We supply firms that put visitor software into clinics, hotels and showrooms. They want a reception robot to load with their own software: it greets people, leads them to the right door, has a screen for a face and two arms that only gesture, then goes back to its dock. Plan on 1,000 a year and a build cost of €2,500, tooling spread over three years. They'll want the torso in their own colours, and site staff must reach the fuses with a screwdriver.

The software needs a 13.3-inch full-HD touch screen. It should face both a wheelchair user 1 m away (eyes at 1.2 m) and a tall visitor 0.6 m away (eyes at 1.75 m), and look 80 degrees to each side. The arms should lift 50 degrees forward. Keep it under 1.35 m tall and 25 kg, within 520 mm square with the arms down, and able to turn round in a 600 mm gap. It runs on 24 V and 45 W on average, eight hours between charges. The dock exists: two contacts one above the other on the centre line, 111 and 133 mm above the floor, 29.4 V and 8 A, with an infrared beacon.

It works indoors at walking pace, 1 m/s, and must stop within half a metre from its full speed. Expect 5 mm door sills and 1 in 12 access ramps, where it mustn't run away if the power goes. Children will poke and pull at it: no gap round the moving head may take an 8 mm finger, and a 30 N pull on a hand shouldn't break anything.

The designer's answer:

**What the lobby asks of it**

I allow 21.1 kg, or 207 N. A 1 in 12 ramp then takes 207/12 = 17 N of pull. The hard cases are sills, sudden stops and children's hands.

**Design decisions**

1. **Drive axle in the middle.** Two driven wheels stand halfway along the base, with four swivel casters round them. An axle 100 mm forward with one caster behind would be simpler, but the skirt's rear would sweep a 330 mm radius and need 660 mm to turn. With the axle central, skirt and hanging arms sweep about 500 mm.

2. **Sprung wheels.** When the front casters climb a 5 mm sill, the middle of the chassis rises 2.8 mm, and rigid wheels would hang in the air. Each wheel's carrier therefore slides 8 mm up or down on two 10 mm rods.
   - The two springs of a wheel are squeezed 10 mm at about 3.8 N/mm, which gives 38 N. With the wheel unit's own 17 N, the tyre carries 55 N.
   - At a friction of 0.6 the pair pulls 2 x 55 x 0.6 = 66 N.
   - The trailing front casters carry 97 x 171/310 = 54 N. With wheels of 25.5 mm radius, a 5 mm sill takes 54 x 15.2/20.5 = 40 N.
   - That is 40 x 0.057/2 = 1.1 N m a wheel, and the drive wheels' own climb takes 55 x 0.023 = 1.3, against 2.4 rated. Bought hub motors do this without a gearbox.

3. **Braking set by the casters.** The casters carry 207 - 110 = 97 N. Rolling forward, the front ones trail and touch the floor 139 mm ahead of the axle, so with the centre of mass over the axle they resist 13.5 N m. Braking at 1.8 m/s² with the centre of mass at an estimated 363 mm would take 21.1 x 1.8 x 0.363 = 13.8 N m, just past where the rear casters begin to lift. The controller therefore brakes at 1.4 m/s², which takes 10.7 N m.

4. **An inner column, not load-bearing covers.** Stressed shells would save metal, but recolouring the torso would mean dismantling the structure. Two hollow 16 x 40 mm aluminium uprights stand on the chassis, held by side walls up to the deck. A 30 N push at the screen, which is about where the robot tips backwards, puts 27 N m into them at deck level. Even without their screw ports, their combined section modulus is about 3,000 mm³, so they see at most about 9 MPa.

5. **Shoulders with their own bearings.** An arm screwed straight to a servo is cheapest, but a child's pull would load the servo's output. Each arm has a 12 mm stainless shaft in two bearings 47.5 mm apart, and a floating coupling passes on only torque.
   - A 30 N sideways pull at the fingertips, 330 mm from the axis, puts 9.9/0.0475 = 208 N on a bearing.
   - The 4 mm arm plate sees about 7.4 N m across 36 mm of metal beside its upper window: 77 MPa.
   - Lifting the 0.6 kg arm takes at most 0.6 x 9.81 x 0.2 = 1.2 N m, against 1.6 rated.

6. **Cables through the neck.** A servo on the turning axis would block them. It stands 48 mm aside and drives through two 24-tooth acetal gears, which leaves a 17 mm bore. The head turns only 90 degrees each way, so a slack loop replaces a slip ring. Reaching 60 degrees/s in 0.2 s takes about 0.11 N m, against 1.5 rated. At stall a tooth carries 4.9/0.024 = 204 N, about 38 MPa at its root.

7. **Nod range from the visitors' eyes.** The tall visitor needs the face tipped up about 48 degrees, the wheelchair user 7. The head rests at 13.5 and nods up by 40. An extension spring balances it to within about 0.15 N m, by estimate. A 5 N touch at the screen's top edge adds 5 x 0.144 = 0.7 N m, so the servo holds it within its 1.6 rated.

8. **A shield curved about the nod axis.** A flexible bellows would wear and show. A bent sheet before and behind the neck stays still while the head's opening runs round it, with gaps of 2.5 mm at the lips and 4 mm or less at the cheeks.

9. **Moulded covers, cut-sheet frame.** Thermoformed covers need cheaper tools, but their bosses and lap joints would be separate glued pieces. There are 28 different moulded pieces. If their moulds average €8,000, they add €75 a robot over 3,000. The frame is mostly laser-cut, which needs no such tools, and all four joints share one servo type. The torso's coloured panels lie in recesses and are screwed from inside, so a colour change needs no new mould.

**Power, stop and leads**

- The 24 V 20 Ah battery drops out through the chassis. The power board lies behind a two-screw hatch, with its fuses under 70 small vents.
- The stop button switches the servos off at once and brakes the wheels, whose supply drops after 1 s. A 1.5 ohm resistor then makes the motors brake as generators, as it does with the power off.
- Battery, wheel and dock leads stay in the base. Most of the others climb the column. Light leads pass through the hollow shoulder shafts.
- A lidar looks out of a slot 197 mm up, and a depth camera looks down at the floor ahead.

**How the pieces are made**

- Injection moulding: ABS covers, polycarbonate window and light rings, acetal gears. Bosses and ribs lie along the draw, with draft.
- Laser cutting, with bending where needed: 5052 aluminium frame sheets and neck shield, 6061 arm plates, steel servo brackets, caster bridges, battery strap and axle caps, brass contacts, flat ABS dock panel.
- Milling: wheel carriers. Turning, then milling: housings, spindle, shafts, stubs, couplings.
- Sawing and tapping: uprights from a hollow extrusion.
- Coiling: springs. Die cutting: foam. FR4 boards are assembled with their components.
- Bought: motors, servos, casters, bearings, guide rods, battery, computers, sensors, screen.

**Order of assembly**

1. Casters, wheel carriers, rods and springs go on the chassis, then the battery strap.
2. Uprights on their side walls, then the deck with the motor driver, lidar and power board.
3. Shell brackets and board tray.
4. The shoulder plate, built on the bench with neck and shoulder drives, then the arms.
5. Yoke, shield and nod drive.
6. Bottom band, base cover, front shell, rear shell, hatch.
7. Face and head frame, balance spring, head back.
8. Battery and its door, from below.

**Check against the brief**

The model that follows still lacks a lower start of the nod, a guard under the chin, holding brakes, slipping clutches in the arms, a bumper, a rear range sensor and thicker tabs on the bottom band; its release waits for them all.

- Height 1,200 mm (limit 1,350), base 460 mm square (520), turning circle about 500 mm (600): met.
- Mass: 21.1 kg by my sum of the pieces, under 25; to be weighed.
- Screen 13.3-inch full HD: met. Facing 13.5 to 53.5 degrees up: met for the tall visitor; missed by 6.5 degrees for the wheelchair user. The nod must start 6.5 degrees lower, with shield and chin clearance worked out anew.
- Head 90 degrees each way (80 asked), arms 60 forward (50): met.
- Speed 1 m/s: met. The motors could reach 1.19 m/s, but stopping from there would take 1.19²/(2 x 1.8) = 0.4 m plus reaction, at a braking that begins to lift the rear casters. Down a ramp the slope adds 17 x 0.363 = 6 N m to that. So the controller caps it at 1 m/s and brakes at 1.4 m/s² (0.36 m, 10.7 N m); down a ramp, 0.6 m/s and 0.7 m/s² (0.26 m, 11.6 N m). That leaves 0.14 m for reaction on the flat: to be tested.
- Eight hours: a pack of 15 Ah would give 360 Wh/45 W = 8.0 h when new, with no reserve, and fall short as it ages. The one of 20 Ah has four rows of seven 21 x 70 mm cells, which fit the same bay; at 80% it still gives 384/45 = 8.5 hours. To be tested. That leaves 384/8 - 45 = 3 W on average for holding wheel brakes open, to be measured once there are any.
- Sill and ramp: the motors' torque is enough; to be tested. Standing on the ramp with the power off is missed: it creeps down at an estimated 0.2 m/s, as there is no holding brake. Each hub motor needs a spring-applied one of about 0.8 N m with a hand release, as 17 x 0.057/2 = 0.5 would only balance the slope. Between hub and wheel carrier there are only 9 mm, so its place and its release have to be worked out.
- 8 mm finger: the shield's gaps of 2.5 to 4 mm keep it out; to be tested with a probe all round. Between chin and neck sleeve 25 mm stay open, which takes a finger: missed. The lower nod will narrow that to a pinch, so a guard must close it off, to be worked out along with the shield.
- 30 N on a hand: sideways, the bored shaft sees 9.9 N m/155 mm³ = 64 MPa and the plate 77, where both metals yield at about 240; to be tested, along with the clips that hold the inner hand. Along the swing it is missed: 4.9/0.33 = 15 N already overpowers the servo, and its gears may suffer. The coupling needs a slipping clutch set at about 2.5 N m, twice the lift and half the stall; how it fits between servo and shaft has to be worked out. After a slip the arm must find its zero again at a stop, as the encoder sits in the servo. With the arm raised the hand reaches about 840 mm up, and 30 x 0.84 = 25 N m sideways would tip the robot on its casters alone, which bear 207 x 0.097 = 20. On the rim of the bottom band it takes 207 x 0.203 = 42.
- Dock contacts at 111 and 133 mm, torso colours: met. The charging branch, fused at 10 A, bears the dock's 8 A. The buyer has yet to tell us whether the dock reaches contacts 24 mm inside the band's rim, and whether its beacon suits our 38 kHz receiver. Fuse access: met, with a 2 mm hex screwdriver.
- €2,500: not costed. Sheet frame, shared servos and hub motors serve it, but a priced parts list with labour and moulds must show it before release.

Weak spots: the casters stand only 97 mm from the centre line, so 97 x 97/1,079 = 9 N sideways at the screen lifts two of them, and about 20 N would tip the robot on them alone. The bottom band therefore reaches down to 10 mm off the floor and catches it 230 mm out. Ahead and behind, that is 59 mm beyond the casters, so the lean shifts the centre of mass by 363 x 10/59 = 62 mm, and tipping takes 207 x 168/1,079 = 32 N; askew it takes about 31 N, sideways 39. With all the weight on one of its six tabs, 50 mm wide and 3 thick, the band sees 207 x 12/75 = 33 MPa. A sudden catch at least doubles that, past the 40 or so that ABS bears, so the tabs must be thicker: 5 mm would bring it to 24. The foot of a ramp takes up (230 - 139)/12 = 7.6 of the 10 mm. 30 N from every side and the band's clearance on ramps are to be tested. It has no bumper and no rear range sensor, so nothing stops it if it backs into someone at its dock: missed. Both have to stop the wheels; only for the last creep on to the contacts does the bumper watch alone. The bumper's travel, and how the dock's contacts reach past it, have to be worked out. Changing the battery means working from underneath, with 21 kg laid down or lifted; that stays open until the buyer says who will do it.

design.py (build123d, millimetres) builds the pieces and their assembly, and ends with product, the parts list, where each made piece names the folder of its shop programs. Its other words: bodies: what moves as one, the first standing still; joins: how the copies of a body hold; joints: a tree, each at 0 in the pose drawn; holds_by: the pair that keeps a setting, or hand, or load; stops: copies that meet at the end of a range; couples: gears, screws, belts and cables; rolls: how it runs on the floor; springs: their two ends; cables: drawn only; order: each copy with the way it comes from, and how far; show: about six seconds of the product at work; along: threaded on before the wire is fixed; yearly: how many are made in a year; spec: the ratings, loads, sizes and flows of such a product; drives: what moves each axis; tools: tool points with their payload; tolerances: datums, sizes and fits that matter, by piece. Part 1 of 4:

FILE: design.py
import math
from functools import cache
from itertools import accumulate

from build123d import *
from build123d.topology import SkipClean


# ---------------------------------------------------------------- outer forms
# Skirt and torso: height, half width, depth to the front, depth to the back, fullness (2 is an ellipse).
BODY_ROWS = [
    (40, 229, 229, 229, 2.7), (90, 227, 225, 225, 2.7), (130, 223, 218, 219, 2.7), (165, 216, 208, 209, 2.7),
    (197, 208, 196, 197, 2.65), (220, 201, 187, 188, 2.65), (257, 187, 173, 172, 2.65), (293, 170, 160, 156, 2.65),
    (330, 151, 147, 140, 2.65), (367, 134, 136, 127, 2.65), (403, 123, 127, 117, 2.65), (440, 118, 121, 110, 2.65),
    (480, 119, 117, 106, 2.6), (540, 123, 114, 102, 2.6), (620, 131, 112, 99, 2.6), (720, 145, 111, 98, 2.55),
    (800, 157, 105, 98, 2.55), (850, 160, 95, 97, 2.55), (880, 152, 86, 93, 2.5), (900, 137, 77, 86, 2.45),
    (916, 112, 66, 74, 2.35), (928, 73, 52, 55, 2.3), (935, 48, 41, 42, 2.2), (941, 28, 28, 28, 2.1)]
# Arm: height, front edge, back edge, thickness inside and outside its parting plane.
ARM_ROWS = [
    (502, -97, -85, -1, -1), (504, -114, -68, 4, 4), (510, -131, -56, 11, 11), (522, -150, -41, 18, 18),
    (542, -166, -24, 24, 24), (566, -169, -8, 28, 29), (595, -155, 6, 30, 32), (630, -122, 20, 29, 33),
    (665, -93, 31, 28, 31), (700, -77, 39, 26, 29), (740, -68, 45, 24, 27), (780, -62, 48, 21, 24),
    (815, -58, 47, 18, 21), (838, -52, 41, 17, 18), (855, -40, 30, 14, 14), (864, -26, 16, 7, 7), (868, -11, 1, -1, -1)]
ARM_X, ARM_FULLNESS, ARM_SUNK = 180, 2.3, 4
# Head back: depth behind the face, half width, top, bottom, fullness.
HEAD_ROWS = [
    (5, 184, 125, -125, 3.3), (28, 183, 123, -123, 3.25), (46, 181, 119, -120, 3.15), (65, 176, 110, -113, 3),
    (83, 168, 96, -103, 2.85), (98, 155, 81, -90, 2.8), (110, 138, 65, -75, 2.8), (119, 118, 49, -59, 2.8),
    (126, 90, 31, -41, 2.7), (130, 55, 15, -25, 2.6), (131.5, 22, 3, -13, 2.4)]
FACE_AT, FACE_TILT = (0, -38, 1079), 13.5
FACE = Plane(FACE_AT, (-1, 0, 0), (0, math.cos(math.radians(FACE_TILT)), -math.sin(math.radians(FACE_TILT))))
# Edges of the panels on the torso, from the centre line up over the left shoulder.
BAND_EDGE = [(0, -130, 387), (34, -128, 391), (67, -116, 403), (90, -94, 422), (104, -70, 446), (113, -48, 478), (119, -33, 530),
             (127, -25, 610), (139, -22, 700), (152, -23, 780), (157, -24, 822), (158, -17, 843), (160, 0, 851), (160, 12, 852)]
CHEST_EDGE = [(0, -118, 472), (32, -116, 476), (54, -110, 489), (74, -100, 513), (92, -87, 550), (106, -74, 598), (121, -62, 659),
              (133, -53, 720), (145, -47, 781), (151, -40, 830), (154, -29, 856), (156, -13, 865), (157, 0, 867), (157, 12, 868)]
BIB_EDGE = [(0, -112, 681), (29, -111, 684), (52, -108, 693), (71, -103, 708), (86, -98, 733), (101, -90, 769), (112, -82, 806),
            (123, -70, 849), (131, -51, 880), (136, -25, 895), (137, 0, 900), (137, 12, 901)]
COLLAR_EDGE = [(0, -98, 841), (16, -97, 843), (30, -95, 850), (43, -91, 862), (53, -83, 880), (59, -70, 903), (61, -51, 920),
               (62, -25, 929), (62, 0, 931), (62, 12, 932)]
YOKE_EDGE = [(0, -98, 780), (40, -97, 785), (80, -89, 804), (111, -75, 839), (128, -58, 874), (135, -34, 893), (137, 0, 900), (137, 12, 901)]
NAPE_EDGE = [(0, -92, 884), (24, -89, 889), (45, -80, 904), (57, -58, 921), (61, -28, 929), (62, 0, 931), (62, 12, 932)]

WALL, PANEL_WALL, BED_DEPTH, BED_BACK = 3.3, 2.9, 3.15, 6.2
SEAM, SIDE_SEAM = 0.15, 0.4  # half the gap between two covers, and between the front and rear ones, which the brackets set
FAR = 1500
UP, DOWN, LEFT, RIGHT, AHEAD, BACK = (0, 0, 1), (0, 0, -1), (1, 0, 0), (-1, 0, 0), (0, -1, 0), (0, 1, 0)


def both(*spots):
    """The spots and their mirror images about the centre line."""
    return [(way * x, *rest) for x, *rest in spots for way in ((1, -1) if x else (1,))]


def four(x, y, about=(0, 0)):
    return [(about[0] + a * x, about[1] + b * y) for b in (-1, 1) for a in (1, -1)]


def polar(radius, degrees):
    return radius * math.cos(math.radians(degrees)), radius * math.sin(math.radians(degrees))


# ---------------------------------------------------------------- covers
HEIGHT, CLEARANCE, BAND_TOP, BAND_HALF, BAND_WALL = 1200, 10, 56, 230, 3  # the band's lower rim catches the robot when it is pushed over
BAND_LEDGE, BAND_TAB = 3, 50  # thickness of the ledge under the chassis, and width of its tabs
SLOT_FLOOR, SLOT_ROOF, SLOT_BACK, SLOT_R, SLOT_BLEND, ROOF_SLOPE, COVER_WALL = 197, 217, -9, 6, 3, 0.6, 2.8
LAP, LAP_IN, LIP_IN, LAP_SPAN = 3, 1.45, 1.85, (64, 790)  # the lap joint of the side seam
KEY_SPAN = (424, 436)  # the key that sets the two shells level
NECK_D, NECK_HOLE, NECK_FOOT, NECK_WALL = 75, 77.4, 926, 2.2
GRILLE_Z, GRILLE_RADII, GRILLE_SLOTS, GRILLE_SLOT = 770, (26, 35), 48, 1.5
GRILLE_RINGS, GRILLE_HOLE = [(22, 36), (17.5, 28), (13, 20), (8.5, 12)], 1.5  # radius and number of the holes inside the slots
WINDOW_Z, WINDOW_SIZE, WINDOW_FACE, WINDOW_SEAT, WINDOW_WALL, WINDOW_LAP = 624, (19, 85), -112.4, -108, 1.8, 4
PILOT, TAP_CLEAR, BOSS_D, BOSS_LENGTH = 2.3, 3.3, 6, 9  # for 2.9 mm thread-forming screws
CUP_BORE, CUP_D, CUP_FLOOR = 7.4, 11.6, 2
PANEL_SCREWS = {  # x and z
    "band": both((0, 428), (62, 440)), "chest": both((35, 520), (66, 620), (110, 730)), "bib": both((45, 712), (85, 850)),
    "collar": both((22, 872)), "yoke": both((0, 812), (80, 852)), "nape": both((18, 902))}
FRONT_PANELS, REAR_PANELS = ("band", "chest", "bib", "collar"), ("yoke", "nape")
BAND_TAPE, BAND_TAPE_WIDTH = [(-52, 560), (-33, 825)], 12  # y and z of the ends of the tape under each leg of the waist band
BRACKET_LEVELS = [(330, 112, 112), (480, 66, 78), (755, 66, 78)]  # height, and reach to the front and the rear shell
BRACKET_FRONT_X, BRACKET_REAR_X, BRACKET_HEIGHT, BRACKET_PITCH = 85, 58, 30, 16
FLANGE_Y, FLANGE_HALF, FLANGE_DROP, FLANGE_SCREW = 182, 96, 24, (84, 150)  # the deck's rear flange holds the foot of the rear shell
RIB_ANGLES, RIB_DEPTH, RIB_T, RIB_TOP, RIB_PLAY = (7.5, 22.5, 37.5, 82.5), 9, 2, 62, 0.5  # ribs of the band stand behind the lower rims of the covers
SEAM_TAB_X, SEAM_TAB = 187.5, (24, 9.6, 2.4)  # two tabs at the top of the base cover stand behind the rear shell's lip
WELL_BORE, WELL_D, WELL_FLOOR, INSERT_HOLE = 9, 13.6, 2.5, 5
SPEAKER_Y, SPEAKER_EARS, SPEAKER_TUBE, GASKET_T = -83, 55, (73, 77.4), 2
SENSOR_Y, SENSOR_EARS, SENSOR_WIDTH, SONAR_Z, SONAR_D = -86, 29, 26, 591, 13
# The depth camera looks down through the top of the window, and sees the floor from just before the band: feet, low things and the edges of stairs.
DEPTH_SEAT, DEPTH_TILT, DEPTH_SIZE, DEPTH_SCREWS, DEPTH_LENS = (0, -84.5, 660), 40, (18, 30, 14), [(0, 11), (0, -11)], 7
HATCH_Z, HATCH_SIZE, HATCH_SCREW_X, HATCH_SEAT = 238, (156, 110), 62, 164
VENT_D, VENT_PITCH, VENT_COUNT = 4.4, 9, (10, 7)  # the hatch's vents lie over the fuses: no coin passes them, and nothing falls straight through
DOCK_Z, DOCK_SIZE, DOCK_Y, DOCK_T, DOCK_SCREWS = 122, (132, 66), 202, 3, (42, 27)
CONTACT_SIZE, CONTACT_PITCH, CONTACT_SCREW_X, DOCK_PORT_X = (54, 10, 0.8), 22, 21, 47
TAB_X, TAB_WIDTH, TAB_LENGTH, TAB_BEND = 31, 6.3, 12, 2.4  # blade for a 6.3 x 0.8 receptacle, DIN 46244
EYE_SIZE, EYE_X, EYE_D = (28, 10, 8), 8, 5  # the receiver of the dock's infrared beams
STOP_Z, STOP_SEAT, STOP_HOLE = 755, 95, 16.2
FRONT_SPRUE_Z, REAR_SPRUE_Z, SPRUE_D, SPRUE_DRILL = 555, 450, 5.5, 8  # each shell is moulded through a sprue in its middle, which is drilled off

# ---------------------------------------------------------------- base
WHEEL_D, WHEEL_WIDTH, WHEEL_X, WHEEL_TRAVEL = 114, 42, 152, 8
AXLE_Z, AXLE_D, AXLE_FLATS = WHEEL_D / 2, 12, 10
CASTER_D, CASTER_X = 51, 97
CASTER_Y, CASTER_TRAIL, CASTER_HEIGHT, CASTER_HOLES, CASTER_WELL = 155, 16, 68, 19, 104
CASTERS = four(CASTER_X, CASTER_Y)
BRIDGE_SPAN, BRIDGE_WIDTH, BRIDGE_HOLE, BRIDGE_LENGTH = 108, 52, 68, 154
CHASSIS_Z, CHASSIS_T, CHASSIS_SIZE, CHASSIS_R = 31, 4, 436, 160
CHASSIS_TOP = CHASSIS_Z + CHASSIS_T
BAND_SCREWS = four(206, 62) + [(0, -206), (0, 206)]
ROD_X, ROD_Y, ROD_D, ROD_FLATS, ROD_THREAD = 112, 36, 10, 8, 12
BUSH_D, BUSH_LENGTH, BOND_GAP = 19, 55, 0.03  # ball bushing LM10LUU
CARRIER_SIZE, CARRIER_Z, CARRIER_NOTCH, CAP_SCREW_Y, CAP_T = (24, 96, 30), 45, 48, 11, 8
KEEL_LENGTH, KEEL_DEPTH, KEEL_PLAY = 40, 10, 2  # the carrier is deeper under the axle, so that its bushings stay parallel when the cap is done up
CARRIER_TOP, CAP_Z = CARRIER_Z + CARRIER_SIZE[2], AXLE_Z + AXLE_FLATS / 2
DECK_Z, SHEET, PLATE = 164, 2, 3
DECK_TOP, ROD_LENGTH, RODS = DECK_Z + SHEET, DECK_Z - CHASSIS_TOP, four(ROD_X, ROD_Y)
BUMP_D, BUMP_Z = 18, CARRIER_Z + BUSH_LENGTH + WHEEL_TRAVEL
COVER_SCREWS = both((120, -75), (66, -122))
# The springs are soft enough to leave load on the casters at the top of the wheels' travel.
SPRING_D, SPRING_WIRE, SPRING_COILS, SPRING_FREE, SPRING_FITTED = 24, 2, 8, 99, DECK_Z - CARRIER_TOP
BATTERY_SIZE, BATTERY_Y, BATTERY_SOCKET_Z = (90, 190, 75), 25, 14
STRAP_Y, STRAP_WIDTH, STRAP_HOLE, PAD_T, PAD_SQUEEZE = 8, 36, 60, 10, 3.2
BAY_SIZE, BAY_NOTCH = [size + 1.5 for size in BATTERY_SIZE[:2]], (50, 32)  # the battery drops out through the chassis; fingers reach its plug through the notch
BAY_FRONT, BAY_REAR = BATTERY_Y - BAY_SIZE[1] / 2, BATTERY_Y + BAY_SIZE[1] / 2
DOOR_SPAN, DOOR_SCREWS = (BAY_FRONT - BAY_NOTCH[1] - 3, BAY_REAR + 17), both((36, BAY_FRONT - 9), (36, BAY_REAR + 9))
STRAP_HEIGHT = BATTERY_SIZE[2] - CHASSIS_T + PAD_T - PAD_SQUEEZE
DRIVER_Y, DRIVER_HOLES, DRIVER_HALF = 120, (30, 45), (37, 39)  # it hangs under the deck
LIDAR_Y, LIDAR_SIDE, LIDAR_HOLES, LIDAR_FOOT = -157, 55.5, 22, 5

# ---------------------------------------------------------------- column
POST_X, POST_Y, PROFILE, PROFILE_WALL, PROFILE_LAND, PORT_Y = 62, 50, (16, 40), 1.5, 3, 15  # a hollow section, deep in the direction of travel
POST_SIDE = POST_X + PROFILE[0] / 2
SIDE_LENGTH, SIDE_FLANGE, SIDE_SCREW_X, SIDE_SCREW_Y, SIDE_JOINT_Z = 200, 22, 83, 85, 142  # the side walls box chassis and deck, and hold the uprights
SIDE_WINDOWS, SIDE_WINDOW = (-58, 58), (52, 62)
TRAY_Z, TRAY_SIZE, TRAY_SCREWS = 602, (138, 266), (POST_X, 105)
TRAY_Y = POST_Y - PROFILE[1] / 2 - SHEET
BOARD_T, STANDOFF = 1.6, 8
POWER_Y, POWER_SIZE = 124, (150, 100)
TRAY_BOARDS = {"joint": (670, (100, 110)), "audio": (585, (54, 36)), "computer": (515, (100, 72))}  # height and size
BOARD_EDGE = 4  # from a board's edge to its holes
ROUTER_Z, ROUTER_HOLES = 600, (22, 48)
PLUGS = {  # where the sockets stand on each board
    "power": {"battery": (-56, 41), "dock": (-64, 24), "charger": (-64, 11), "switch": (-12, 17), "driver": (58, 40), "servos": (57, 25), "stop": (21, 2), "brake": (46, -12),
              "earth": (55, -12), "status": (-70, -22), "audio": (-48, -43), "router": (-10, -43), "computer": (0, -43), "head": (10, -43)},
    "joint": {"left servo": (-33, 48), "turn servo": (-11, 48), "nod servo": (11, 48), "right servo": (33, 48), "servos": (0, -2), "left light": (-43, -13), "right light": (41, -13),
              "status": (-29, -48), "beacon": (-10, -48), "sonar": (5, -48), "driver": (19, -48), "computer": (32, -48)},
    "audio": {"signal": (-13, -11), "supply": (6, -11), "speaker": (12, 11)}}
PLUG_HEIGHT = 7
TALL_PLUGS = {"power": {"battery": 16, "driver": 16, **dict.fromkeys(("dock", "charger", "switch", "servos"), 11)},
              "joint": {name: 11 for name in PLUGS["joint"] if "servo" in name}, "audio": {}}

# ---------------------------------------------------------------- joints
SHOULDER_Z, SHOULDER_X, SHOULDER_TOP, SHOULDER_T, ARM_RANGE = 820, 125, 865, 4, (-30, 60)
HOUSING_D, HOUSING_LENGTH, HOUSING_PILOT, HOUSING_FLANGE, HOUSING_HOLES, HOUSING_HOLE = 36, 53.5, 30, 54, 16, 37.4
SPIGOT = SHOULDER_T + 0.5
HOUSING_X = SHOULDER_X + SHOULDER_T - SPIGOT
SHAFT_D, SHAFT_BORE, SHAFT_FLANGE, SHAFT_SPIGOT, SHAFT_HOLES, SHAFT_WINDOW = 12, 6.5, 24, 10, 6.2, 9.5
WINDOW_SLOT = (10, 4.5)  # the light's lead leaves the shaft level with a flat of its tongue, and lies there while the shaft goes through the bearings
STOP_R, STOP_HEAD, LUG_HEIGHT, OVERTRAVEL = 16.5, 7, 5, 3  # two screw heads on the arm plate meet two lugs on the housing
STOP_SCREWS = [polar(STOP_R, sum(ARM_RANGE) / 2 + turn) for turn in (0, 180)]
LUG_WIDTH = round(2 * polar(STOP_R, (ARM_RANGE[1] - ARM_RANGE[0]) / 2 + OVERTRAVEL)[0] - STOP_HEAD, 1)
ARM_PLATE_X, ARM_T = HOUSING_X + HOUSING_LENGTH + LUG_HEIGHT + 1, 4
ARM_FACE = ARM_PLATE_X + ARM_T
SERVO_SIZE, SERVO_NOSE, SERVO_HOLES = (48, 29, 34), 12.5, [(x, y) for x in (-9, 31) for y in (-11.5, 11.5)]
HORN_D, HORN_HEIGHT, HORN_HOLE, HORN_PILOT = 19, 4, 6.5, 4
MOUNT_HEIGHT, MOUNT_SPAN, MOUNT_WIDTH, MOUNT_LENGTH, MOUNT_HOLES = 31, 38, 26, 74, four(7, 32)
# An Oldham coupling: a floating disc between the slot of the horn's coupler and the shaft's tongue lets the servo stand 0.8 off the bearings' axis.
# The coupler is a cup that holds the disc near that axis while the shaft is out, within reach of the disc's lead-in.
COUPLER_D, COUPLER_LENGTH, COUPLER_FLOOR, COUPLER_SEAT, COUPLER_SLOT, COUPLER_CUP, COUPLER_FACE = 25, 14, 2.5, 3, 5, 21.6, 6
TONGUE, TONGUE_LENGTH, TONGUE_AT = COUPLER_SLOT - 0.05, 7, 13.5
DISC_D, DISC_AT, DISC_TONGUE, DISC_FLOOR, DISC_LENGTH, DISC_LEAD_IN = 20, COUPLER_FLOOR + 0.3, 3.4, 6.2, 13.2, 1.5
SHAFT_X = SHOULDER_X - MOUNT_HEIGHT + TONGUE_AT
SHAFT_SEAT = ARM_PLATE_X - SHAFT_X
NECK_BEARING, SHOULDER_BEARING = (25, 37, 7, 28.8), (12, 24, 6, 15.8)  # 6805 and 6901: bore, outside, width, inner ring
NECK_HOUSING_D, NECK_HOUSING_LENGTH, NECK_PILOT, NECK_FLANGE, NECK_HOLES, NECK_LUG = 50, 41.5, 43, 66, 20.5, 8
NECK_HOUSING_Z = SHOULDER_TOP - SPIGOT
NECK_HOUSING_TOP = NECK_HOUSING_Z + NECK_HOUSING_LENGTH
SPINDLE_Z, SPINDLE_D, SPINDLE_BORE, SPINDLE_FLANGE, SPINDLE_SPIGOT, SPINDLE_HOLES = 842, 32, 17, 50, 22, 13.5
PIN_D, PIN_LENGTH, PIN_GRIP, SPINDLE_PIN_Z = 6, 16, 0.02, NECK_HOUSING_TOP + 4.5  # the spindle's pin meets the ends of a lug on the housing
KEY_D, KEY_R = 4, NECK_BEARING[0] / 2  # two half-round keys in the gear's bore
MODULE, TEETH, GEAR_Z, GEAR_FACE, GEAR_WEB, BACKLASH, TURN_RANGE = 2, 24, 846, 8, 2.5, 0.2, 90
NECK_LUG_Y = round(polar(NECK_HOUSING_D / 2, TURN_RANGE + OVERTRAVEL)[0] - PIN_D / 2, 1)
GEAR_X, GEAR_ROOT = MODULE * TEETH, MODULE * (TEETH / 2 - 1.25)
YOKE_Z, YOKE_HALF, YOKE_DEPTH, NOD_Z, NOD_RANGE = 975, 60, 42, 1015, (0, 40)
SLEEVE_SCREW_X, SLEEVE_BEVEL = 31, (28, 20)  # how far the sleeve's top reaches forward, and its front's angle: the chin stays 25 from it
# The shield curves about the nod axis before and behind the neck, and the head's throat runs round it with gaps too narrow for a finger.
SHIELD_T, SHIELD_SCREWS, GUARD_GAP = 1, both((18, 24), (29, -13)), 4
SHIELD_FRONT, SHIELD_REAR = (42.5, 86, 38, 114), (64, 76, 57, 108)  # radius, width, start and end in degrees from straight down
THROAT_R, THROAT_X, THROAT_WALL, THROAT_LIP = SHIELD_FRONT[0] + GUARD_GAP, 42.7, 1.3, 2.5  # the cheeks' inner edge, middle and thinnest wall; the gap at the two lips
NECK_NOTCH, CHIN_RELIEF, CHIN_LIP_Y = -20, NECK_D + 8, -81  # where the head's opening for the neck ends, its width, and the lip behind the screen
SEAT_GRIP = 0.01  # a bearing's seat is so much under its size
EAR_X, STUB_D, STUB_PILOT, STUB_FLANGE, STUB_HOLES = 67, 8, 10, 29, [polar(11, a) for a in (0, 120, 240)]
NOD_BEARING = (STUB_D, 16, 5, 10.6, 18)  # F688: bore, outside, width, inner ring, flange
STUB_X = YOKE_HALF - MOUNT_HEIGHT + TONGUE_AT
NOD_STOP_R, BUFFER_D, SPRING_X, YOKE_ANCHOR, HEAD_ANCHOR = 24, 9, -77, (52, NOD_Z + 37), (-31, 60.5)

# ---------------------------------------------------------------- head
LENS_HALF, LENS_T, TAPE_T, FACE_FULLNESS = (181, 122.5), 2, 0.5, 3.3
RIM_HALF, RIM_DEPTH, RIM_FLOOR, DOME_WALL = (184, 125), 9, 5, 2.5
SCREEN_SIZE = (306, 181, 5.5)  # 13.3 inch panel
FRAME_AT, FRAME_SCREWS, HEAD_POSTS, HEAD_POST_LENGTH = 10.5, four(52, 106), both((51, -7), (58, 68)), 80
CAMERA_Y, CAMERA_EARS, CAMERA_SEAT = 107, 14, 9
TABLET_Y, TABLET_SIZE, TABLET_LIFT = 36, (72, 100), 16  # it lies crosswise, and its plugs pass over the frame's left flange
SOCKET_PITCH, SOCKET_HEIGHT, PLUG_ROOM = 17, 10, 35  # sockets of both computers, and the straight room before each
HUMP_Y, HUMP_SIZE, HUMP_FOOT, HUMP_TOP, HUMP_BLEND, HUMP_WALL, MIC_PITCH = 25, (124, 17), (180, 24), 1196, 20, 1.6, 35

# ---------------------------------------------------------------- arm
ARM_WALL, ARM_LAP, ARM_REBATE, ARM_LIP = 2.6, 1.5, 1.3, (1.55, 2.45)
WRIST = [(-190, 657), (-135, 643), (-112, 635), (-95, 630), (-78, 630), (-62, 630), (-43, 622), (-18, 605), (20, 587), (70, 572)]
RING_AT, RING_HALF, RING_LEAN, RING_WIDTH, RING_GAP, RING_GAP_AT = (-87, 571), (57, 42), 38, 6.5, 6, 100
ARM_WELLS, ARM_BOSS = [(12, 770), (4, 680)], (-28, 715)
HAND_BOSSES, HAND_PEGS, PEG_D, PEG_TIP = both((28, 0)), [(-14, -20), (14, 20)], 6, ARM_FACE + 2  # in the ring's frame
PEG_CLIP_D, PEG_CLIP_T = 7, 0.5  # the spring clips that grip the pegs
ARM_WINDOWS = [((-7, 750), (-9, 702), 20), ((-16, 660), (-38, 622), 30)]  # ends and width
LIGHT_HALF, LIGHT_SCREWS, LIGHT_STANDOFF, LIGHT_PLUG = [half + 2.5 for half in RING_HALF], [(0, -12), (0, 12)], 2, (40, 0)


# ---------------------------------------------------------------- tools of the drawing board
def evened(rows, count):
    """Rows at even steps, on curves that pass through the given ones and never overshoot them."""
    steps = [math.hypot(b[0] - a[0], max(abs(v - u) for u, v in zip(a[1:], b[1:]))) for a, b in zip(rows, rows[1:])]
    rates = [[(v - u) / h for u, v in zip(a, b)] for a, b, h in zip(rows, rows[1:], steps)]
    slopes = [rates[0], *([2 * p * q / (p + q) if p * q > 0 else 0 for p, q in zip(a, b)] for a, b in zip(rates, rates[1:])), rates[-1]]
    out = []
    for i in range(count):
        s, k = i * sum(steps) / (count - 1), 0
        while k < len(steps) - 1 and s > steps[k]:
            s, k = s - steps[k], k + 1
        t, h = s / steps[k], steps[k]
        out.append([(1 + 2 * t) * (1 - t) ** 2 * a + t * (1 - t) ** 2 * h * p + t * t * (3 - 2 * t) * b + t * t * (t - 1) * h * q
                    for a, b, p, q in zip(rows[k], rows[k + 1], slopes[k], slopes[k + 1])])
    return out


def oval(fullness, count, degrees=360):
    """Points round a superellipse of unit size."""
    turns = [math.radians(degrees * k / count) for k in range(count + (degrees < 360))]
    reach = [(abs(math.cos(t)) ** fullness + abs(math.sin(t)) ** fullness) ** (-1 / fullness) for t in turns]
    return [(r * math.cos(t), r * math.sin(t)) for r, t in zip(reach, turns)]


def lofted(sections, inset=0, closed=False):
    """A smooth solid through sections of points (anticlockwise, rising in z), its skin moved in by inset."""
    wires, last, n = [], len(sections) - 1, len(sections[0])
    for i, row in enumerate(sections):
        points = []
        for j, p in enumerate(row):
            along = row[(j + 1) % n] - row[j - 1] if closed else row[min(j + 1, n - 1)] - row[max(j - 1, 0)]
            up = sections[min(i + 1, last)][j] - sections[max(i - 1, 0)][j]
            points.append(p - along.cross(up).normalized() * inset)
        if i in (0, last):
            level = sum(p.Z for p in points) / n
            points = [Vector(p.X, p.Y, level) for p in points]
        curve = Edge.make_spline(points, periodic=closed, parameters=list(range(n + closed)))
        wires.append(Wire([curve] if closed else [curve, Edge.make_line(points[-1], points[0])]))
    return Solid.make_loft(wires)


@cache
def body(side, inset=0):
    """The front (-1) or rear (1) half of skirt and torso. It starts a tenth of its depth beyond the seam, which gives it draft."""
    sections = []
    for z, half, front, rear, fullness in evened(BODY_ROWS, 52):
        depth = rear if side > 0 else front
        past = max(depth / 10, 6)
        sections.append([Vector(side * half * u, side * ((depth + past) * v - past), z) for u, v in oval(fullness, 20, 180)])
    return lofted(sections, inset)


@cache
def arm(side, inset=0):
    """The inner (-1) or outer (1) half of the left arm."""
    sections = []
    for z, front, back, inner, outer in evened(ARM_ROWS, 44):
        depth = (outer if side > 0 else inner) + ARM_SUNK
        sections.append([Vector(ARM_X + side * (depth * v - ARM_SUNK), (front + back) / 2 - side * (back - front) / 2 * u, z)
                         for u, v in oval(ARM_FULLNESS, 16, 180)])
    return lofted(sections, inset)


@cache
def dome(inset=0):
    """The back of the head, in the face's frame: y up the face, z back from it."""
    return lofted([[Vector(half * u, (top + low) / 2 + (top - low) / 2 * v, depth) for u, v in oval(fullness, 40)]
                   for depth, half, top, low, fullness in evened(HEAD_ROWS, 20)], inset, closed=True)


def box(x=(-FAR, FAR), y=(-FAR, FAR), z=(-FAR, FAR)):
    return Solid.make_box(x[1] - x[0], y[1] - y[0], z[1] - z[0], Plane((x[0], y[0], z[0])))


def within(edge, grow=0, side=-1):
    """All that lies inside and above a panel's edge. It widens away from the seam, so that it cuts the skin nearly square."""
    low = edge[0][2] + 8
    across, up = (200, 900) if low < 600 else (300, 300)
    half = [Vector(x * across / (across - y), low + (z - low) * up / (up - y)) for x, y, z in edge]
    line = [Vector(-p.X, p.Y) for p in half[:0:-1]] + half
    chords = [b - a for a, b in zip(line, line[1:])]
    ways = [(a.normalized() + b.normalized()).normalized() for a, b in zip(chords[:1] + chords, chords + chords[-1:])]
    line = [p + Vector(way.Y, -way.X) * grow for p, way in zip(line, ways)]
    ends = [line[-1], line[-1] + Vector(30, 8), Vector(line[-1].X + 30, 1000), Vector(line[0].X - 30, 1000), line[0] + Vector(-30, 8), line[0]]
    wires = []
    for y in (-160, 30):
        curve, corners = ([Vector(p.X * (across - y) / across, -side * y, low + (p.Y - low) * (up - y) / up) for p in points] for points in (line, ends))
        wires.append(Wire([Edge.make_spline(curve, parameters=[0, *accumulate(c.length for c in chords)]), *map(Edge.make_line, corners, corners[1:])]))
    return Solid.make_loft(wires, ruled=True)


def at(point, way=UP, x=None):
    """The place at point whose z runs along way."""
    return Location(Plane(origin=point, z_dir=way, x_dir=x))


def rod(start, way, d, length, draft=0):
    """A cylinder from start along way; with draft it narrows, with a negative draft it widens."""
    if not draft:
        return Solid.make_cylinder(d / 2, length, Plane(origin=start, z_dir=way))
    return Solid.make_cone(d / 2, d / 2 - length * math.tan(math.radians(draft)), length, Plane(origin=start, z_dir=way))


def pad(start, way, size, radius, length, draft=0):
    """A prism with round corners, size[0] along x, from start along way; draft as for a rod."""
    plane = Plane(origin=start, x_dir=LEFT, z_dir=way)
    less = length * math.tan(math.radians(draft))
    ends = [(face := Face.make_rect(size[0] - 2 * k, size[1] - 2 * k)).fillet_2d(radius - k, face.vertices()) for k in (0, less)]
    if not draft:
        return Solid.extrude(plane * ends[0], Vector(way) * length)
    return Solid.make_loft([(plane * ends[0]).outer_wire(), (plane.offset(length) * ends[1]).outer_wire()], ruled=True)


def strip(points, t, radius):
    """The section of sheet t thick, bent along the points of its middle line; radius is the inner one, or one for each bend."""
    points = [Vector(p) for p in points]
    radii = radius if isinstance(radius, list) else [radius] * (len(points) - 2)
    ways = [(b - a).normalized() for a, b in zip(points, points[1:])]
    aside = [Vector(-w.Y, w.X) * (t / 2) for w in ways]
    edges = [Edge.make_line(p + n, p - n) for p, n in ((points[0], aside[0]), (points[-1], aside[-1]))]
    for side in (1, -1):
        last = points[0] + aside[0] * side
        for k, r in enumerate(radii):
            cut = (r + t / 2) * math.tan(math.radians(ways[k].get_angle(ways[k + 1]) / 2))
            start, end = points[k + 1] - ways[k] * cut + aside[k] * side, points[k + 1] + ways[k + 1] * cut + aside[k + 1] * side
            edges += [Edge.make_line(last, start), Edge.make_tangent_arc(start, ways[k], end)]
            last = end
        edges.append(Edge.make_line(last, points[-1] + aside[-1] * side))
    return Face(Wire(edges))


def hat(length, span, height, t=SHEET):
    """The section of a bridge: feet on y = 0, span and height measured inside."""
    half = [(span / 2 + t / 2, height + t / 2), (span / 2 + t / 2, t / 2), (length / 2, t / 2)]
    return strip([(-x, y) for x, y in half[::-1]] + half, t, t)


def holes(spots, d, plane=Plane.XY, depth=FAR):
    """Drills the part being built, square to plane and depth to each side of it."""
    add([rod(plane.from_local_coords((*p, -depth)), plane.z_dir, d, 2 * depth) for p in spots], mode=Mode.SUBTRACT)


def turned(profile):
    """A solid of revolution about z, from radii and heights."""
    return Solid.revolve(Face(Wire.make_polygon([(r, 0, z) for r, z in profile])), 360, Axis.Z)


def ring(bore, d, height, z=0):
    return turned([(bore / 2, z), (d / 2, z), (d / 2, z + height), (bore / 2, z + height)])


def outline(half, fullness, z):
    return Wire([Edge.make_spline([(half[0] * u, half[1] * v, z) for u, v in oval(fullness, 40)], periodic=True, parameters=list(range(41)))])


def tapered(half, fullness, *levels):
    """A superellipse lofted straight through levels of (height, inset)."""
    return Solid.make_loft([outline((half[0] - inset, half[1] - inset), fullness, z) for z, inset in levels], ruled=True)


@cache
def skin(x, z, side, inset=0):
    """How far from the seam the body's skin lies at x and z."""
    rows = evened(BODY_ROWS, 500)

    def depth(x, z):
        _, half, front, rear, fullness = min(rows, key=lambda row: abs(row[0] - z))
        deep = rear if side > 0 else front
        past = max(deep / 10, 6)
        return (deep + past) * (1 - abs(x / half) ** fullness) ** (1 / fullness) - past
    return depth(x, z) - inset * math.hypot(1, (depth(x + 5, z) - depth(x - 5, z)) / 10, (depth(x, z + 5) - depth(x, z - 5)) / 10)


def half_space(side):
    return box(y=(SIDE_SEAM, FAR) if side > 0 else (-FAR, -SIDE_SEAM))


def shelled(outside, room):
    """A moulding: its outer body less the room inside it."""
    with BuildPart() as moulding:
        add(outside)
        add(room, mode=Mode.SUBTRACT)
    return moulding.part


def patched(piece, *levels):
    """The same piece with its long faces and edges divided at these heights, which keeps its mass properties exact."""
    with SkipClean(), BuildPart() as patches:
        add([solid for span in zip((-FAR, *levels), (*levels, FAR)) for solid in (piece & box(z=span)).solids()], clean=False)
    return patches.part


# ---------------------------------------------------------------- panels on the torso
PANEL_EDGES = {"band": (BAND_EDGE, CHEST_EDGE), "chest": (CHEST_EDGE, BIB_EDGE), "bib": (BIB_EDGE, COLLAR_EDGE), "collar": (COLLAR_EDGE, None),
               "yoke": (YOKE_EDGE, NAPE_EDGE), "nape": (NAPE_EDGE, None)}


def panel_side(name):
    return -1 if name in FRONT_PANELS else 1


def boss_ends(name):
    """Where the bosses behind a panel end."""
    side = panel_side(name)
    return [Vector(x, side * round(skin(abs(x), z, side, PANEL_WALL) - BOSS_LENGTH - 1.5), z) for x, z in PANEL_SCREWS[name]]


def neck_bore():
    return rod((0, 0, 905), UP, NECK_HOLE, 45)


def window_pad(grow, start, length, draft=0):
    return pad((0, start, WINDOW_Z), AHEAD, [s + 2 * grow for s in WINDOW_SIZE], WINDOW_SIZE[0] / 2 + grow - 0.1, length, draft)


def panel_openings(name):
    """What is cut right through a panel."""
    if name == "bib":
        slot = box(GRILLE_RADII, (-GRILLE_SLOT / 2, GRILLE_SLOT / 2), (95, 120))
        slots = [Rot(0, 0, 360 * (k + 0.5) / GRILLE_SLOTS) * slot for k in range(GRILLE_SLOTS)]
        pins = [rod((*polar(radius, 360 * (k + 0.5) / count), 95), UP, GRILLE_HOLE, 25) for radius, count in GRILLE_RINGS for k in range(count)]
        return [at((0, 0, GRILLE_Z), AHEAD, LEFT) * opening for opening in slots + pins]
    if name == "chest":
        return [window_pad(0.2, WINDOW_SEAT + 1, 10, 0.5)]
    return [] if PANEL_EDGES[name][1] else [neck_bore()]


@cache
def panel_room(name):
    """The room behind a panel, round its screw bosses."""
    side = panel_side(name)
    out, ends = Vector(0, side, 0), boss_ends(name)
    seat = [window_pad(WINDOW_LAP + 1, WINDOW_SEAT, 10, -3)] if name == "chest" else []
    return body(side, PANEL_WALL).cut(*(rod(p, out, BOSS_D, 30, -1) for p in ends), *seat).fuse(*(rod(p - out, out, PILOT, BOSS_LENGTH + 1) for p in ends))


def panel(name):
    side, (outer, inner) = panel_side(name), PANEL_EDGES[name]
    with BuildPart() as piece:
        add(body(side) & half_space(side))
        add(within(outer, -SEAM, side), mode=Mode.INTERSECT)
        if inner:
            add(within(inner, SEAM, side), mode=Mode.SUBTRACT)
        add(panel_room(name), mode=Mode.SUBTRACT)
        if panel_openings(name):
            add(panel_openings(name), mode=Mode.SUBTRACT)
    return piece.part


def make_waist_band():
    return patched(panel("band"), 505, 700)


def band_tape(way):
    """A strip of tape between the left (1) or right (-1) leg of the waist band and its bed."""
    (y0, z0), (y1, z1), half = *BAND_TAPE, BAND_TAPE_WIDTH / 2
    face = Face(Wire.make_polygon([(0, y0 - half, z0), (0, y0 + half, z0), (0, y1 + half, z1), (0, y1 - half, z1)]))
    return shelled(body(-1, PANEL_WALL) & Solid.extrude(face, (way * BAND_HALF, 0, 0)), body(-1, BED_DEPTH))


def make_chest_panel():
    return patched(panel("chest"), 560, 700)


def make_bib():
    return panel("bib")


def make_collar():
    return panel("collar")


def make_back_yoke():
    return panel("yoke")


def make_back_collar():
    return panel("nape")


def make_belly_window():
    with BuildPart() as window:
        add(window_pad(WINDOW_LAP, WINDOW_SEAT + WINDOW_WALL, WINDOW_WALL))
        add(window_pad(0, WINDOW_SEAT, WINDOW_SEAT - WINDOW_FACE, 1))
        add(window_pad(-WINDOW_WALL, WINDOW_SEAT + WINDOW_WALL, WINDOW_SEAT - WINDOW_FACE, 1), mode=Mode.SUBTRACT)
        holes([(0, SONAR_Z)], SONAR_D + 0.4, Plane.XZ)
    return window.part


# ---------------------------------------------------------------- shells of the body
def bed(side):
    """The recess in which the panels lie, and the wall behind it, with a cup for each boss."""
    edge, out = BAND_EDGE if side < 0 else YOKE_EDGE, Vector(0, side, 0)
    ends = [p for name in (FRONT_PANELS if side < 0 else REAR_PANELS) for p in boss_ends(name)]
    recess = [within(edge, SEAM, side) - body(side, BED_DEPTH), *(rod(p, out, CUP_BORE, 30, -1) for p in ends)]
    backing = [within(edge, WALL, side) - body(side, BED_BACK), *(rod(p - out * CUP_FLOOR, out, CUP_D, 30, -1) for p in ends)]
    return recess, backing, [rod(p - out * 5, out, TAP_CLEAR, 6) for p in ends]


def carved(solid, tools):
    """The solid less the first tool, then less all the others."""
    return solid.cut(tools[0]).cut(*tools[1:])


def seam_openings():
    return [neck_bore(), *(rod((way * 145, 0, SHOULDER_Z), (way, 0, 0), HOUSING_HOLE, 22) for way in (1, -1))]


def above_roof(lift=0):
    """All above the roof of the lidar slot, which rises to the front for draft and rounds down into the slot's end."""
    start, low = SLOT_BACK - SLOT_R, lift - SLOT_R
    end = start + math.sqrt((SLOT_R + lift) ** 2 - lift ** 2)
    with BuildSketch(Plane.YZ.offset(-FAR)) as section:
        with BuildLine():
            Polyline((end, low), (FAR, low), (FAR, FAR), (-FAR, FAR), (-FAR, lift), (start, lift))
            TangentArc((start, lift), (end, low), tangent=(1, 0))
        make_face()
    return Pos(0, 0, SLOT_ROOF) * Rot(-ROOF_SLOPE, 0, 0) * Solid.extrude(section.sketch.face(), (2 * FAR, 0, 0))


def slot_blended(form):
    """The form with the rim of the lidar slot rounded."""
    rim = [edge for edge in form.edges().filter_by(GeomType.BSPLINE) if SLOT_FLOOR - 1 < (edge @ 0.5).Z < SLOT_ROOF + 5 and (edge @ 0.5).Y < SLOT_BACK + 0.5]
    return form.solid().fillet(SLOT_BLEND, rim)


FRONT_MOUNTS = [(x, -reach, z) for z, reach, _ in BRACKET_LEVELS for x in (BRACKET_FRONT_X, -BRACKET_FRONT_X)]
BRACKET_MOUNTS = [(x, reach, z) for z, _, reach in BRACKET_LEVELS for x in (BRACKET_REAR_X, -BRACKET_REAR_X)]
FLANGE_MOUNTS = both((FLANGE_SCREW[0], FLANGE_Y, FLANGE_SCREW[1]))
REAR_MOUNTS = BRACKET_MOUNTS + FLANGE_MOUNTS
SPEAKER_MOUNTS, SENSOR_MOUNTS = both((SPEAKER_EARS, SPEAKER_Y, GRILLE_Z)), both((SENSOR_EARS, SENSOR_Y, WINDOW_Z))
HATCH_MOUNTS = both((HATCH_SCREW_X, HATCH_SEAT, HATCH_Z))
DOCK_MOUNTS = [(x, DOCK_Y, z) for x, z in four(*DOCK_SCREWS, (0, DOCK_Z))]


def boss(spot, d, bore, depth):
    """A boss in the front shell; its hole is straight for the screw or insert, and has draft from there on."""
    return at(spot, AHEAD) * turned([(0, 46), (0, depth), (bore / 2 - (depth - 7) / 90, depth), (bore / 2, 7), (bore / 2, 0), (d / 2, 0), (d / 2 + 0.5, 46)])


def front_shell_form():
    """Outer body and room of the front shell."""
    recess, backing, screw_holes = bed(-1)
    outside = carved(slot_blended(body(-1) & half_space(-1) & above_roof()), recess)
    tube = SPEAKER_Y - GASKET_T * 0.7
    room = carved(body(-1, WALL) & above_roof(WALL), [
        *backing, *(boss(p, 9.4, INSERT_HOLE, 40) for p in FRONT_MOUNTS), *(boss(p, BOSS_D, PILOT, 14) for p in SPEAKER_MOUNTS),
        *(boss(p, BOSS_D, PILOT, 20) for p in SENSOR_MOUNTS), rod((0, tube, GRILLE_Z), AHEAD, SPEAKER_TUBE[1], 40, -0.7)])
    room = room.fuse(body(-1, LAP_IN) & box(y=(-LAP - 2 * SIDE_SEAM, 3), z=(200, LAP_SPAN[1] + 1)))
    room = room.fuse(body(-1, BED_DEPTH + 1.6) & box(y=(-44, 3), z=(440, 857)).fuse(*(box(sorted((way * 91, way * FAR)), (-76, 3), (440, 490)) for way in (1, -1))))  # cored out where bed and flank overlap
    room = room.fuse(*screw_holes, rod((0, tube + 1, GRILLE_Z), AHEAD, SPEAKER_TUBE[0], 34, 0.7), window_pad(WINDOW_LAP + 2.5, -100, 16, 3), *seam_openings(),
                     box((-135, -105), (-LAP - 2 * SIDE_SEAM, 3), (KEY_SPAN[0] - 0.3, KEY_SPAN[1] + 0.3)))
    return outside, room


def make_front_shell():
    with BuildPart() as shell:
        add(shelled(*front_shell_form()))
        holes([(0, FRONT_SPRUE_Z)], SPRUE_DRILL, Plane.XZ)
    return shell.part


def hatch_pad(grow=0):
    return pad((0, 135, HATCH_Z), BACK, [s + 2 * grow for s in HATCH_SIZE], 18 + grow, 75, -0.7)


def rear_lip():
    """The lip that laps inside the front shell and the base cover, and the key."""
    return (body(1, LIP_IN) & box(y=(-LAP, 1), z=LAP_SPAN)), (body(1) & box((-135, -105), (-LAP, 1), KEY_SPAN))

def rear_shell_form():
    recess, backing, screw_holes = bed(1)
    outside = carved(body(1) & half_space(1) & box(z=(BAND_TOP + SEAM, FAR)), recess)
    outside = carved(outside, [
        hatch_pad(SEAM) - body(1, BED_DEPTH), *(rod((x, y + WELL_FLOOR, z), BACK, WELL_BORE, 45, -1) for x, y, z in REAR_MOUNTS),
        *(rod(p, BACK, 12.6, 30, -1) for p in HATCH_MOUNTS), pad((0, DOCK_Y, DOCK_Z), BACK, [s + 0.6 for s in DOCK_SIZE], 8.3, 35, -2),
        rod((0, STOP_SEAT, STOP_Z), BACK, 32, 10, -10)])
    room = carved(body(1, WALL) & box(z=(BAND_TOP - 1, FAR)), backing)
    room = carved(room, [
        hatch_pad(WALL) - body(1, BED_BACK), *(rod(p, BACK, WELL_D, 45, -1) for p in REAR_MOUNTS),
        *(rod((x, y - 2.5, z), BACK, 17, 30, -1) for x, y, z in HATCH_MOUNTS), *(rod((x, y - 8, z), BACK, BOSS_D, 8, -1) for x, y, z in HATCH_MOUNTS + DOCK_MOUNTS),
        pad((0, DOCK_Y - 3, DOCK_Z), BACK, [s + 6.2 for s in DOCK_SIZE], 11, 35, -2), rod((0, STOP_SEAT - 3, STOP_Z), BACK, 37, 10, -10)])
    room = room.fuse(
        *screw_holes, *(rod((x, y - 1, z), BACK, 4.5, 4.5) for x, y, z in REAR_MOUNTS), *(rod((x, y - 9, z), BACK, PILOT, 10) for x, y, z in HATCH_MOUNTS + DOCK_MOUNTS),
        pad((0, 145, HATCH_Z), BACK, (98, 90), 10, 60, 3), pad((0, DOCK_Y - 4, DOCK_Z), BACK, (120, 42), 5, 5, 3),
        rod((0, STOP_SEAT - 4, STOP_Z), BACK, STOP_HOLE, 5), *seam_openings())
    lip, key = rear_lip()
    return outside.fuse(lip.fuse(key)), room


def rear_sprue_root():
    """Where the point of the drill stops, just short of the inner face."""
    return Vector(0, round(skin(0, REAR_SPRUE_Z, 1, WALL) - 0.3, 1), REAR_SPRUE_Z)


def make_rear_shell():
    with BuildPart() as shell:
        add(shelled(*rear_shell_form()))
        add(at(rear_sprue_root(), AHEAD) * turned([(0, -1.5), (SPRUE_D / 2, -1.5), (SPRUE_D / 2, 0.3 * SPRUE_D), (0, 0)]))
    return shell.part


def hatch_cups():
    return [rod((x, y + CUP_FLOOR, z), BACK, CUP_BORE, 30, -1) for x, y, z in HATCH_MOUNTS]


def hatch_form():
    outside = (body(1) & hatch_pad(-SEAM)).cut(*hatch_cups())
    room = body(1, PANEL_WALL).cut(*(rod(p, BACK, CUP_D, 30, -1) for p in HATCH_MOUNTS))
    columns, rows = ([VENT_PITCH * (k - (count - 1) / 2) for k in range(count)] for count in VENT_COUNT)
    vents = [rod((x, skin(0, HATCH_Z + z, 1) - 8, HATCH_Z + z), BACK, VENT_D, 12, 0.8) for x in columns for z in rows]
    return outside, room.fuse(*vents, *(rod((x, y - 1, z), BACK, TAP_CLEAR, 4) for x, y, z in HATCH_MOUNTS))


def make_service_hatch():
    return shelled(*hatch_form())


CONTACT_LEVELS = (DOCK_Z + CONTACT_PITCH / 2, DOCK_Z - CONTACT_PITCH / 2)


def make_dock_panel():
    with BuildPart() as plate:
        with BuildSketch(Plane.XZ.offset(-DOCK_Y)):
            with Locations((0, DOCK_Z)):
                RectangleRounded(*DOCK_SIZE, 8)
            with Locations((DOCK_PORT_X, DOCK_Z)):
                Rectangle(19.2, 12.9, mode=Mode.SUBTRACT)  # snap-in rocker switch
            with Locations((-DOCK_PORT_X, DOCK_Z)):
                Circle(8.1, mode=Mode.SUBTRACT)  # GX16 socket
            with Locations(*((1 - TAB_X, z) for z in CONTACT_LEVELS)):
                RectangleRounded(4.5, TAB_WIDTH + 1.7, 0.8, mode=Mode.SUBTRACT)
        extrude(amount=-DOCK_T)
        holes([(x, z) for x, _, z in DOCK_MOUNTS] + four(CONTACT_SCREW_X, CONTACT_PITCH / 2, (0, DOCK_Z)), TAP_CLEAR, Plane.XZ)
        holes(both((EYE_X, DOCK_Z)), EYE_D + 0.5, Plane.XZ)
    return plate.part


def make_dock_contact():
    """Its end is bent through the panel as a blade for the lead, so that no current passes the screws."""
    length, width, t = CONTACT_SIZE
    with BuildPart() as contact:
        with BuildSketch():
            RectangleRounded(length, width, 1.5)
        extrude(amount=t)
        with BuildSketch(Plane.XZ):
            add(strip([(0, t / 2), (TAB_X, t / 2), (TAB_X, -TAB_LENGTH)], t, TAB_BEND))
        extrude(amount=TAB_WIDTH / 2, both=True)
        chamfer(contact.edges().filter_by(Axis.X).group_by(Axis.Z)[0], 1)
        holes(both((CONTACT_SCREW_X, 0)), 3.4)
    return contact.part


def lidar_slot(grow=0):
    back, floor = SLOT_BACK + grow, SLOT_FLOOR - grow
    with BuildSketch(Plane.YZ.offset(-BAND_HALF)) as section:
        Polygon((-BAND_HALF, floor), (back, floor), (back + 0.5, floor + 30), (-BAND_HALF, floor + 30), align=None)
        fillet(vertices().group_by(Axis.Y)[0].sort_by(Axis.X)[-1], SLOT_R + grow)
    return Solid.extrude(section.sketch.face(), (2 * BAND_HALF, 0, 0))


COVER_TOP = SLOT_ROOF - SLOT_R - 2 * SEAM


def base_cover_form():
    top = COVER_TOP
    outside = slot_blended((body(-1) & half_space(-1) & box(z=(BAND_TOP + SEAM, top))).cut(lidar_slot()))
    outside = outside.cut(*(rod((x, y, DECK_TOP + WELL_FLOOR), UP, WELL_BORE, 35, -1) for x, y in COVER_SCREWS))
    room = (body(-1, COVER_WALL) & box(z=(BAND_TOP - 1, top + 1))).cut(lidar_slot(COVER_WALL))
    room = room.cut(*(rod((x, y, DECK_TOP), UP, WELL_D, 35, -1) for x, y in COVER_SCREWS))
    room = room.fuse(body(-1, LAP_IN) & box(y=(-LAP - 2 * SIDE_SEAM, 3), z=(BAND_TOP - 0.5, top + 0.5)))
    room = room.fuse(*(rod((x, y, DECK_TOP - 1), UP, 4.5, 4.5) for x, y in COVER_SCREWS), pad((0, LIDAR_Y, SLOT_FLOOR - 4), UP, (LIDAR_SIDE + 2,) * 2, 5, 5, 3))
    tabs = [pad(spot, DOWN, SEAM_TAB[:2], 1.5, SEAM_TAB[2]) for spot in both((SEAM_TAB_X, -LAP, top))]
    return outside.fuse(*tabs), room.cut(*tabs)


def make_base_cover():
    return shelled(*base_cover_form())


BAND_FULLNESS = BODY_ROWS[0][4] - 0.12


def rib_places():
    """Square to the covers' inner face at their lower rim, with x outward."""
    _, half, depth, _, fullness = min(evened(BODY_ROWS, 500), key=lambda row: abs(row[0] - RIB_TOP))
    past, places = depth / 10, []
    for u, v in (polar(1, angle) for angle in RIB_ANGLES):
        reach = (u ** fullness + v ** fullness) ** (-1 / fullness)
        rim = Vector(half * reach * u, (depth + past) * reach * v - past)
        out = Vector(u ** (fullness - 1) / half, v ** (fullness - 1) / (depth + past)).normalized()
        places += [at(spot, UP, way) for spot, way in zip(four(*tuple(rim - out * WALL)[:2]), four(out.X, out.Y))]
    return places


def band_ribs():
    """They join the band's wall, and rise above it with a lead-in."""
    top, edge = BAND_TOP - 1, -RIB_PLAY
    with BuildPart() as rib:
        with BuildSketch(Plane.XZ):
            Polygon((-RIB_DEPTH, CHASSIS_Z), (8, CHASSIS_Z), (8, top), (edge + 0.1, top), (edge, RIB_TOP - 2), (edge - 1.5, RIB_TOP), (1 - RIB_DEPTH, RIB_TOP), align=None)
        extrude(amount=RIB_T, both=True)
        add(pad((0, 0, CHASSIS_Z), UP, (4 * RIB_DEPTH, RIB_T), 0.5, RIB_TOP - CHASSIS_Z, 0.6), mode=Mode.INTERSECT)
    inside = tapered((BAND_HALF,) * 2, BAND_FULLNESS, (CLEARANCE, BAND_WALL / 2), (RIB_TOP + 1, BAND_WALL / 2))
    return [place * rib.part & inside for place in rib_places()]


def make_bottom_band():
    half, ledge = (BAND_HALF,) * 2, CHASSIS_Z - BAND_LEDGE
    with BuildPart() as band:
        add(tapered(half, BAND_FULLNESS, (CLEARANCE, 0), (BAND_TOP - SEAM, 0.8)))
        add(tapered(half, BAND_FULLNESS, (CHASSIS_Z, BAND_WALL + 0.6), (BAND_TOP, BAND_WALL + 0.2)), mode=Mode.SUBTRACT)
        add(tapered(half, BAND_FULLNESS, (CLEARANCE - 1, BAND_WALL - 0.2), (ledge, BAND_WALL + 0.2)), mode=Mode.SUBTRACT)
        with BuildSketch(Plane.XY.offset(ledge)):  # the ledge and its tabs under the chassis
            add(Face(outline((BAND_HALF - 11,) * 2, BAND_FULLNESS, 0)))
            for x, y in BAND_SCREWS:
                SlotCenterPoint((x * 1.13, y * 1.13), (x, y), BAND_TAB, mode=Mode.SUBTRACT)
            with Locations(*CASTERS):
                Circle(CASTER_WELL / 2 + 3)
        extrude(amount=CHASSIS_Z - ledge, mode=Mode.SUBTRACT)
        holes(BAND_SCREWS, 5)
        add(band_ribs())
    return band.part


# ---------------------------------------------------------------- arms
RING_PLANE = Plane((0, *RING_AT), (0, *polar(1, RING_LEAN)), LEFT)


def on_hand(spots):
    """Spots in the light ring's frame as y and z."""
    return [tuple(RING_PLANE.from_local_coords((*p, 0)))[1:] for p in spots]


def arm_side(side):
    return box(x=(ARM_X + 0.1, FAR) if side > 0 else (0, ARM_X - 0.1))


def wrist(hand):
    """All that lies below the wrist seam, or above it."""
    line = [(140, y, z + (-SEAM if hand else SEAM)) for y, z in WRIST]
    corners = [line[-1], (*line[-1][:2], 480 if hand else 890), (*line[0][:2], 480 if hand else 890), line[0]]
    return Solid.extrude(Face(Wire([Edge.make_spline(line), *map(Edge.make_line, corners, corners[1:])])), (90, 0, 0))


def ring_band(width, gap=0):
    """The prism of the light ring, broken by its two bridges if they have a gap."""
    with BuildSketch(RING_PLANE.offset(ARM_X + 3)) as sketch:
        Ellipse(RING_HALF[0] + width / 2, RING_HALF[1] + width / 2)
        Ellipse(RING_HALF[0] - width / 2, RING_HALF[1] - width / 2, mode=Mode.SUBTRACT)
        if gap:
            Rectangle(200, gap, rotation=RING_GAP_AT, mode=Mode.SUBTRACT)
    return [Solid.extrude(face, (34, 0, 0)) for face in sketch.sketch.faces()]


def arm_wall_x(y, z, side):
    """Where the inner face of an arm shell lies."""
    _, front, back, inner, outer = min(evened(ARM_ROWS, 300), key=lambda row: abs(row[0] - z))
    rise = (1 - abs((2 * y - front - back) / (back - front)) ** ARM_FULLNESS) ** (1 / ARM_FULLNESS)
    return ARM_X + side * (((outer if side > 0 else inner) + ARM_SUNK) * rise - ARM_SUNK - ARM_WALL - 0.5)


def lap(inset, length):
    """The inner shell's outline on the parting plane, drawn straight on into the outer shell."""
    return Solid.extrude((arm(-1, inset) & arm_side(-1)).faces().sort_by(Axis.X)[-1], (length, 0, 0))


def arm_wells():
    return [rod((ARM_PLATE_X - CUP_FLOOR, y, z), RIGHT, CUP_BORE - 0.4, 40, -0.7) for y, z in ARM_WELLS]


def inner_post(spot, hand, length):
    """The post of an inner shell, which bears on the arm plate or on the flange of a peg's clip."""
    return rod((ARM_PLATE_X - PEG_CLIP_T * hand, *spot), RIGHT, PEG_D + 1.4 if hand else CUP_D - 0.8, length, -0.6)


@cache
def arm_form(side, hand):
    """Outer body and room of the left arm's inner (-1) or outer (1) shell, above the wrist or below it, before the wrist is cut."""
    outside, room, face = arm(side) & arm_side(side), arm(side, ARM_WALL), ARM_FACE
    if side > 0:
        bosses = on_hand(HAND_BOSSES) if hand else [*ARM_WELLS, ARM_BOSS]
        room = room.cut(*(rod((face, y, z), LEFT, BOSS_D, 35, -0.7) for y, z in bosses))
        room = room.fuse(lap(ARM_REBATE, ARM_LAP + 0.3))
        room = room.fuse(*(rod((face - 1, y, z), LEFT, PILOT, round(arm_wall_x(y, z, 1) - face) + 1, 0.5) for y, z in bosses),
                         *(ring_band(RING_WIDTH + 0.3, RING_GAP - 0.3) if hand else []))
    elif hand:
        room = room.cut(*(inner_post(spot, hand, 40) for spot in on_hand(HAND_PEGS)))
    else:
        outside = outside.cut(*arm_wells())
        room = room.cut(*(inner_post(spot, hand, 40) for spot in ARM_WELLS))
        room = room.fuse(rod((ARM_X - 5, 0, SHOULDER_Z), RIGHT, HOUSING_HOLE + 0.4, 20, 1))
    return outside, room


def arm_lip(hand):
    return (lap(ARM_LIP[0], ARM_LAP) - lap(ARM_LIP[1], ARM_LAP + 1)) & wrist(hand)


def arm_posts(hand):
    """What stands out of an inner shell up to the arm plate, and the holes in it."""
    if not hand:
        return ([inner_post(spot, hand, 10) - well for spot, well in zip(ARM_WELLS, arm_wells())],
                [rod((ARM_PLATE_X, y, z), RIGHT, TAP_CLEAR, CUP_FLOOR) for y, z in ARM_WELLS])
    posts, bores, length = [], [], PEG_TIP - ARM_PLATE_X + PEG_CLIP_T
    for y, z in on_hand(HAND_PEGS):
        peg = at((PEG_TIP - length, y, z), LEFT) * turned([(0, 0), (PEG_D / 2, 0), (PEG_D / 2, length - 0.5), (PEG_D / 2 - 0.3, length), (0, length)])
        posts.append(inner_post((y, z), hand, 10) + peg)
        bores.append(rod((PEG_TIP + 1, y, z), RIGHT, 3.6, round(PEG_TIP - arm_wall_x(y, z, -1)) - 1, 0.5))
    return posts, bores


@cache
def arm_shell(side, hand):
    outside, room = arm_form(side, hand)
    with BuildPart() as shell:
        add(outside)
        add(room, mode=Mode.SUBTRACT)
        add(wrist(hand), mode=Mode.INTERSECT)
        if side < 0:
            posts, bores = arm_posts(hand)
            add([*posts, arm_lip(hand)])
            add(bores, mode=Mode.SUBTRACT)
    return shell.part if hand else patched(shell.part, 735, 845)


RING_FLANGE, RING_BACK = 3, ARM_WALL + 1.5


def light_ring_outside():
    return (arm(1, ARM_WALL + 0.05) & ring_band(RING_WIDTH + 2 * RING_FLANGE)[0]).fuse(*(arm(1) & arc for arc in ring_band(RING_WIDTH, RING_GAP)))


@cache
def make_left_light_ring():
    return shelled(light_ring_outside(), arm(1, RING_BACK))


def mirrored(piece):
    with BuildPart() as image:
        add(piece.mirror(Plane.YZ), clean=False)
    return image.part
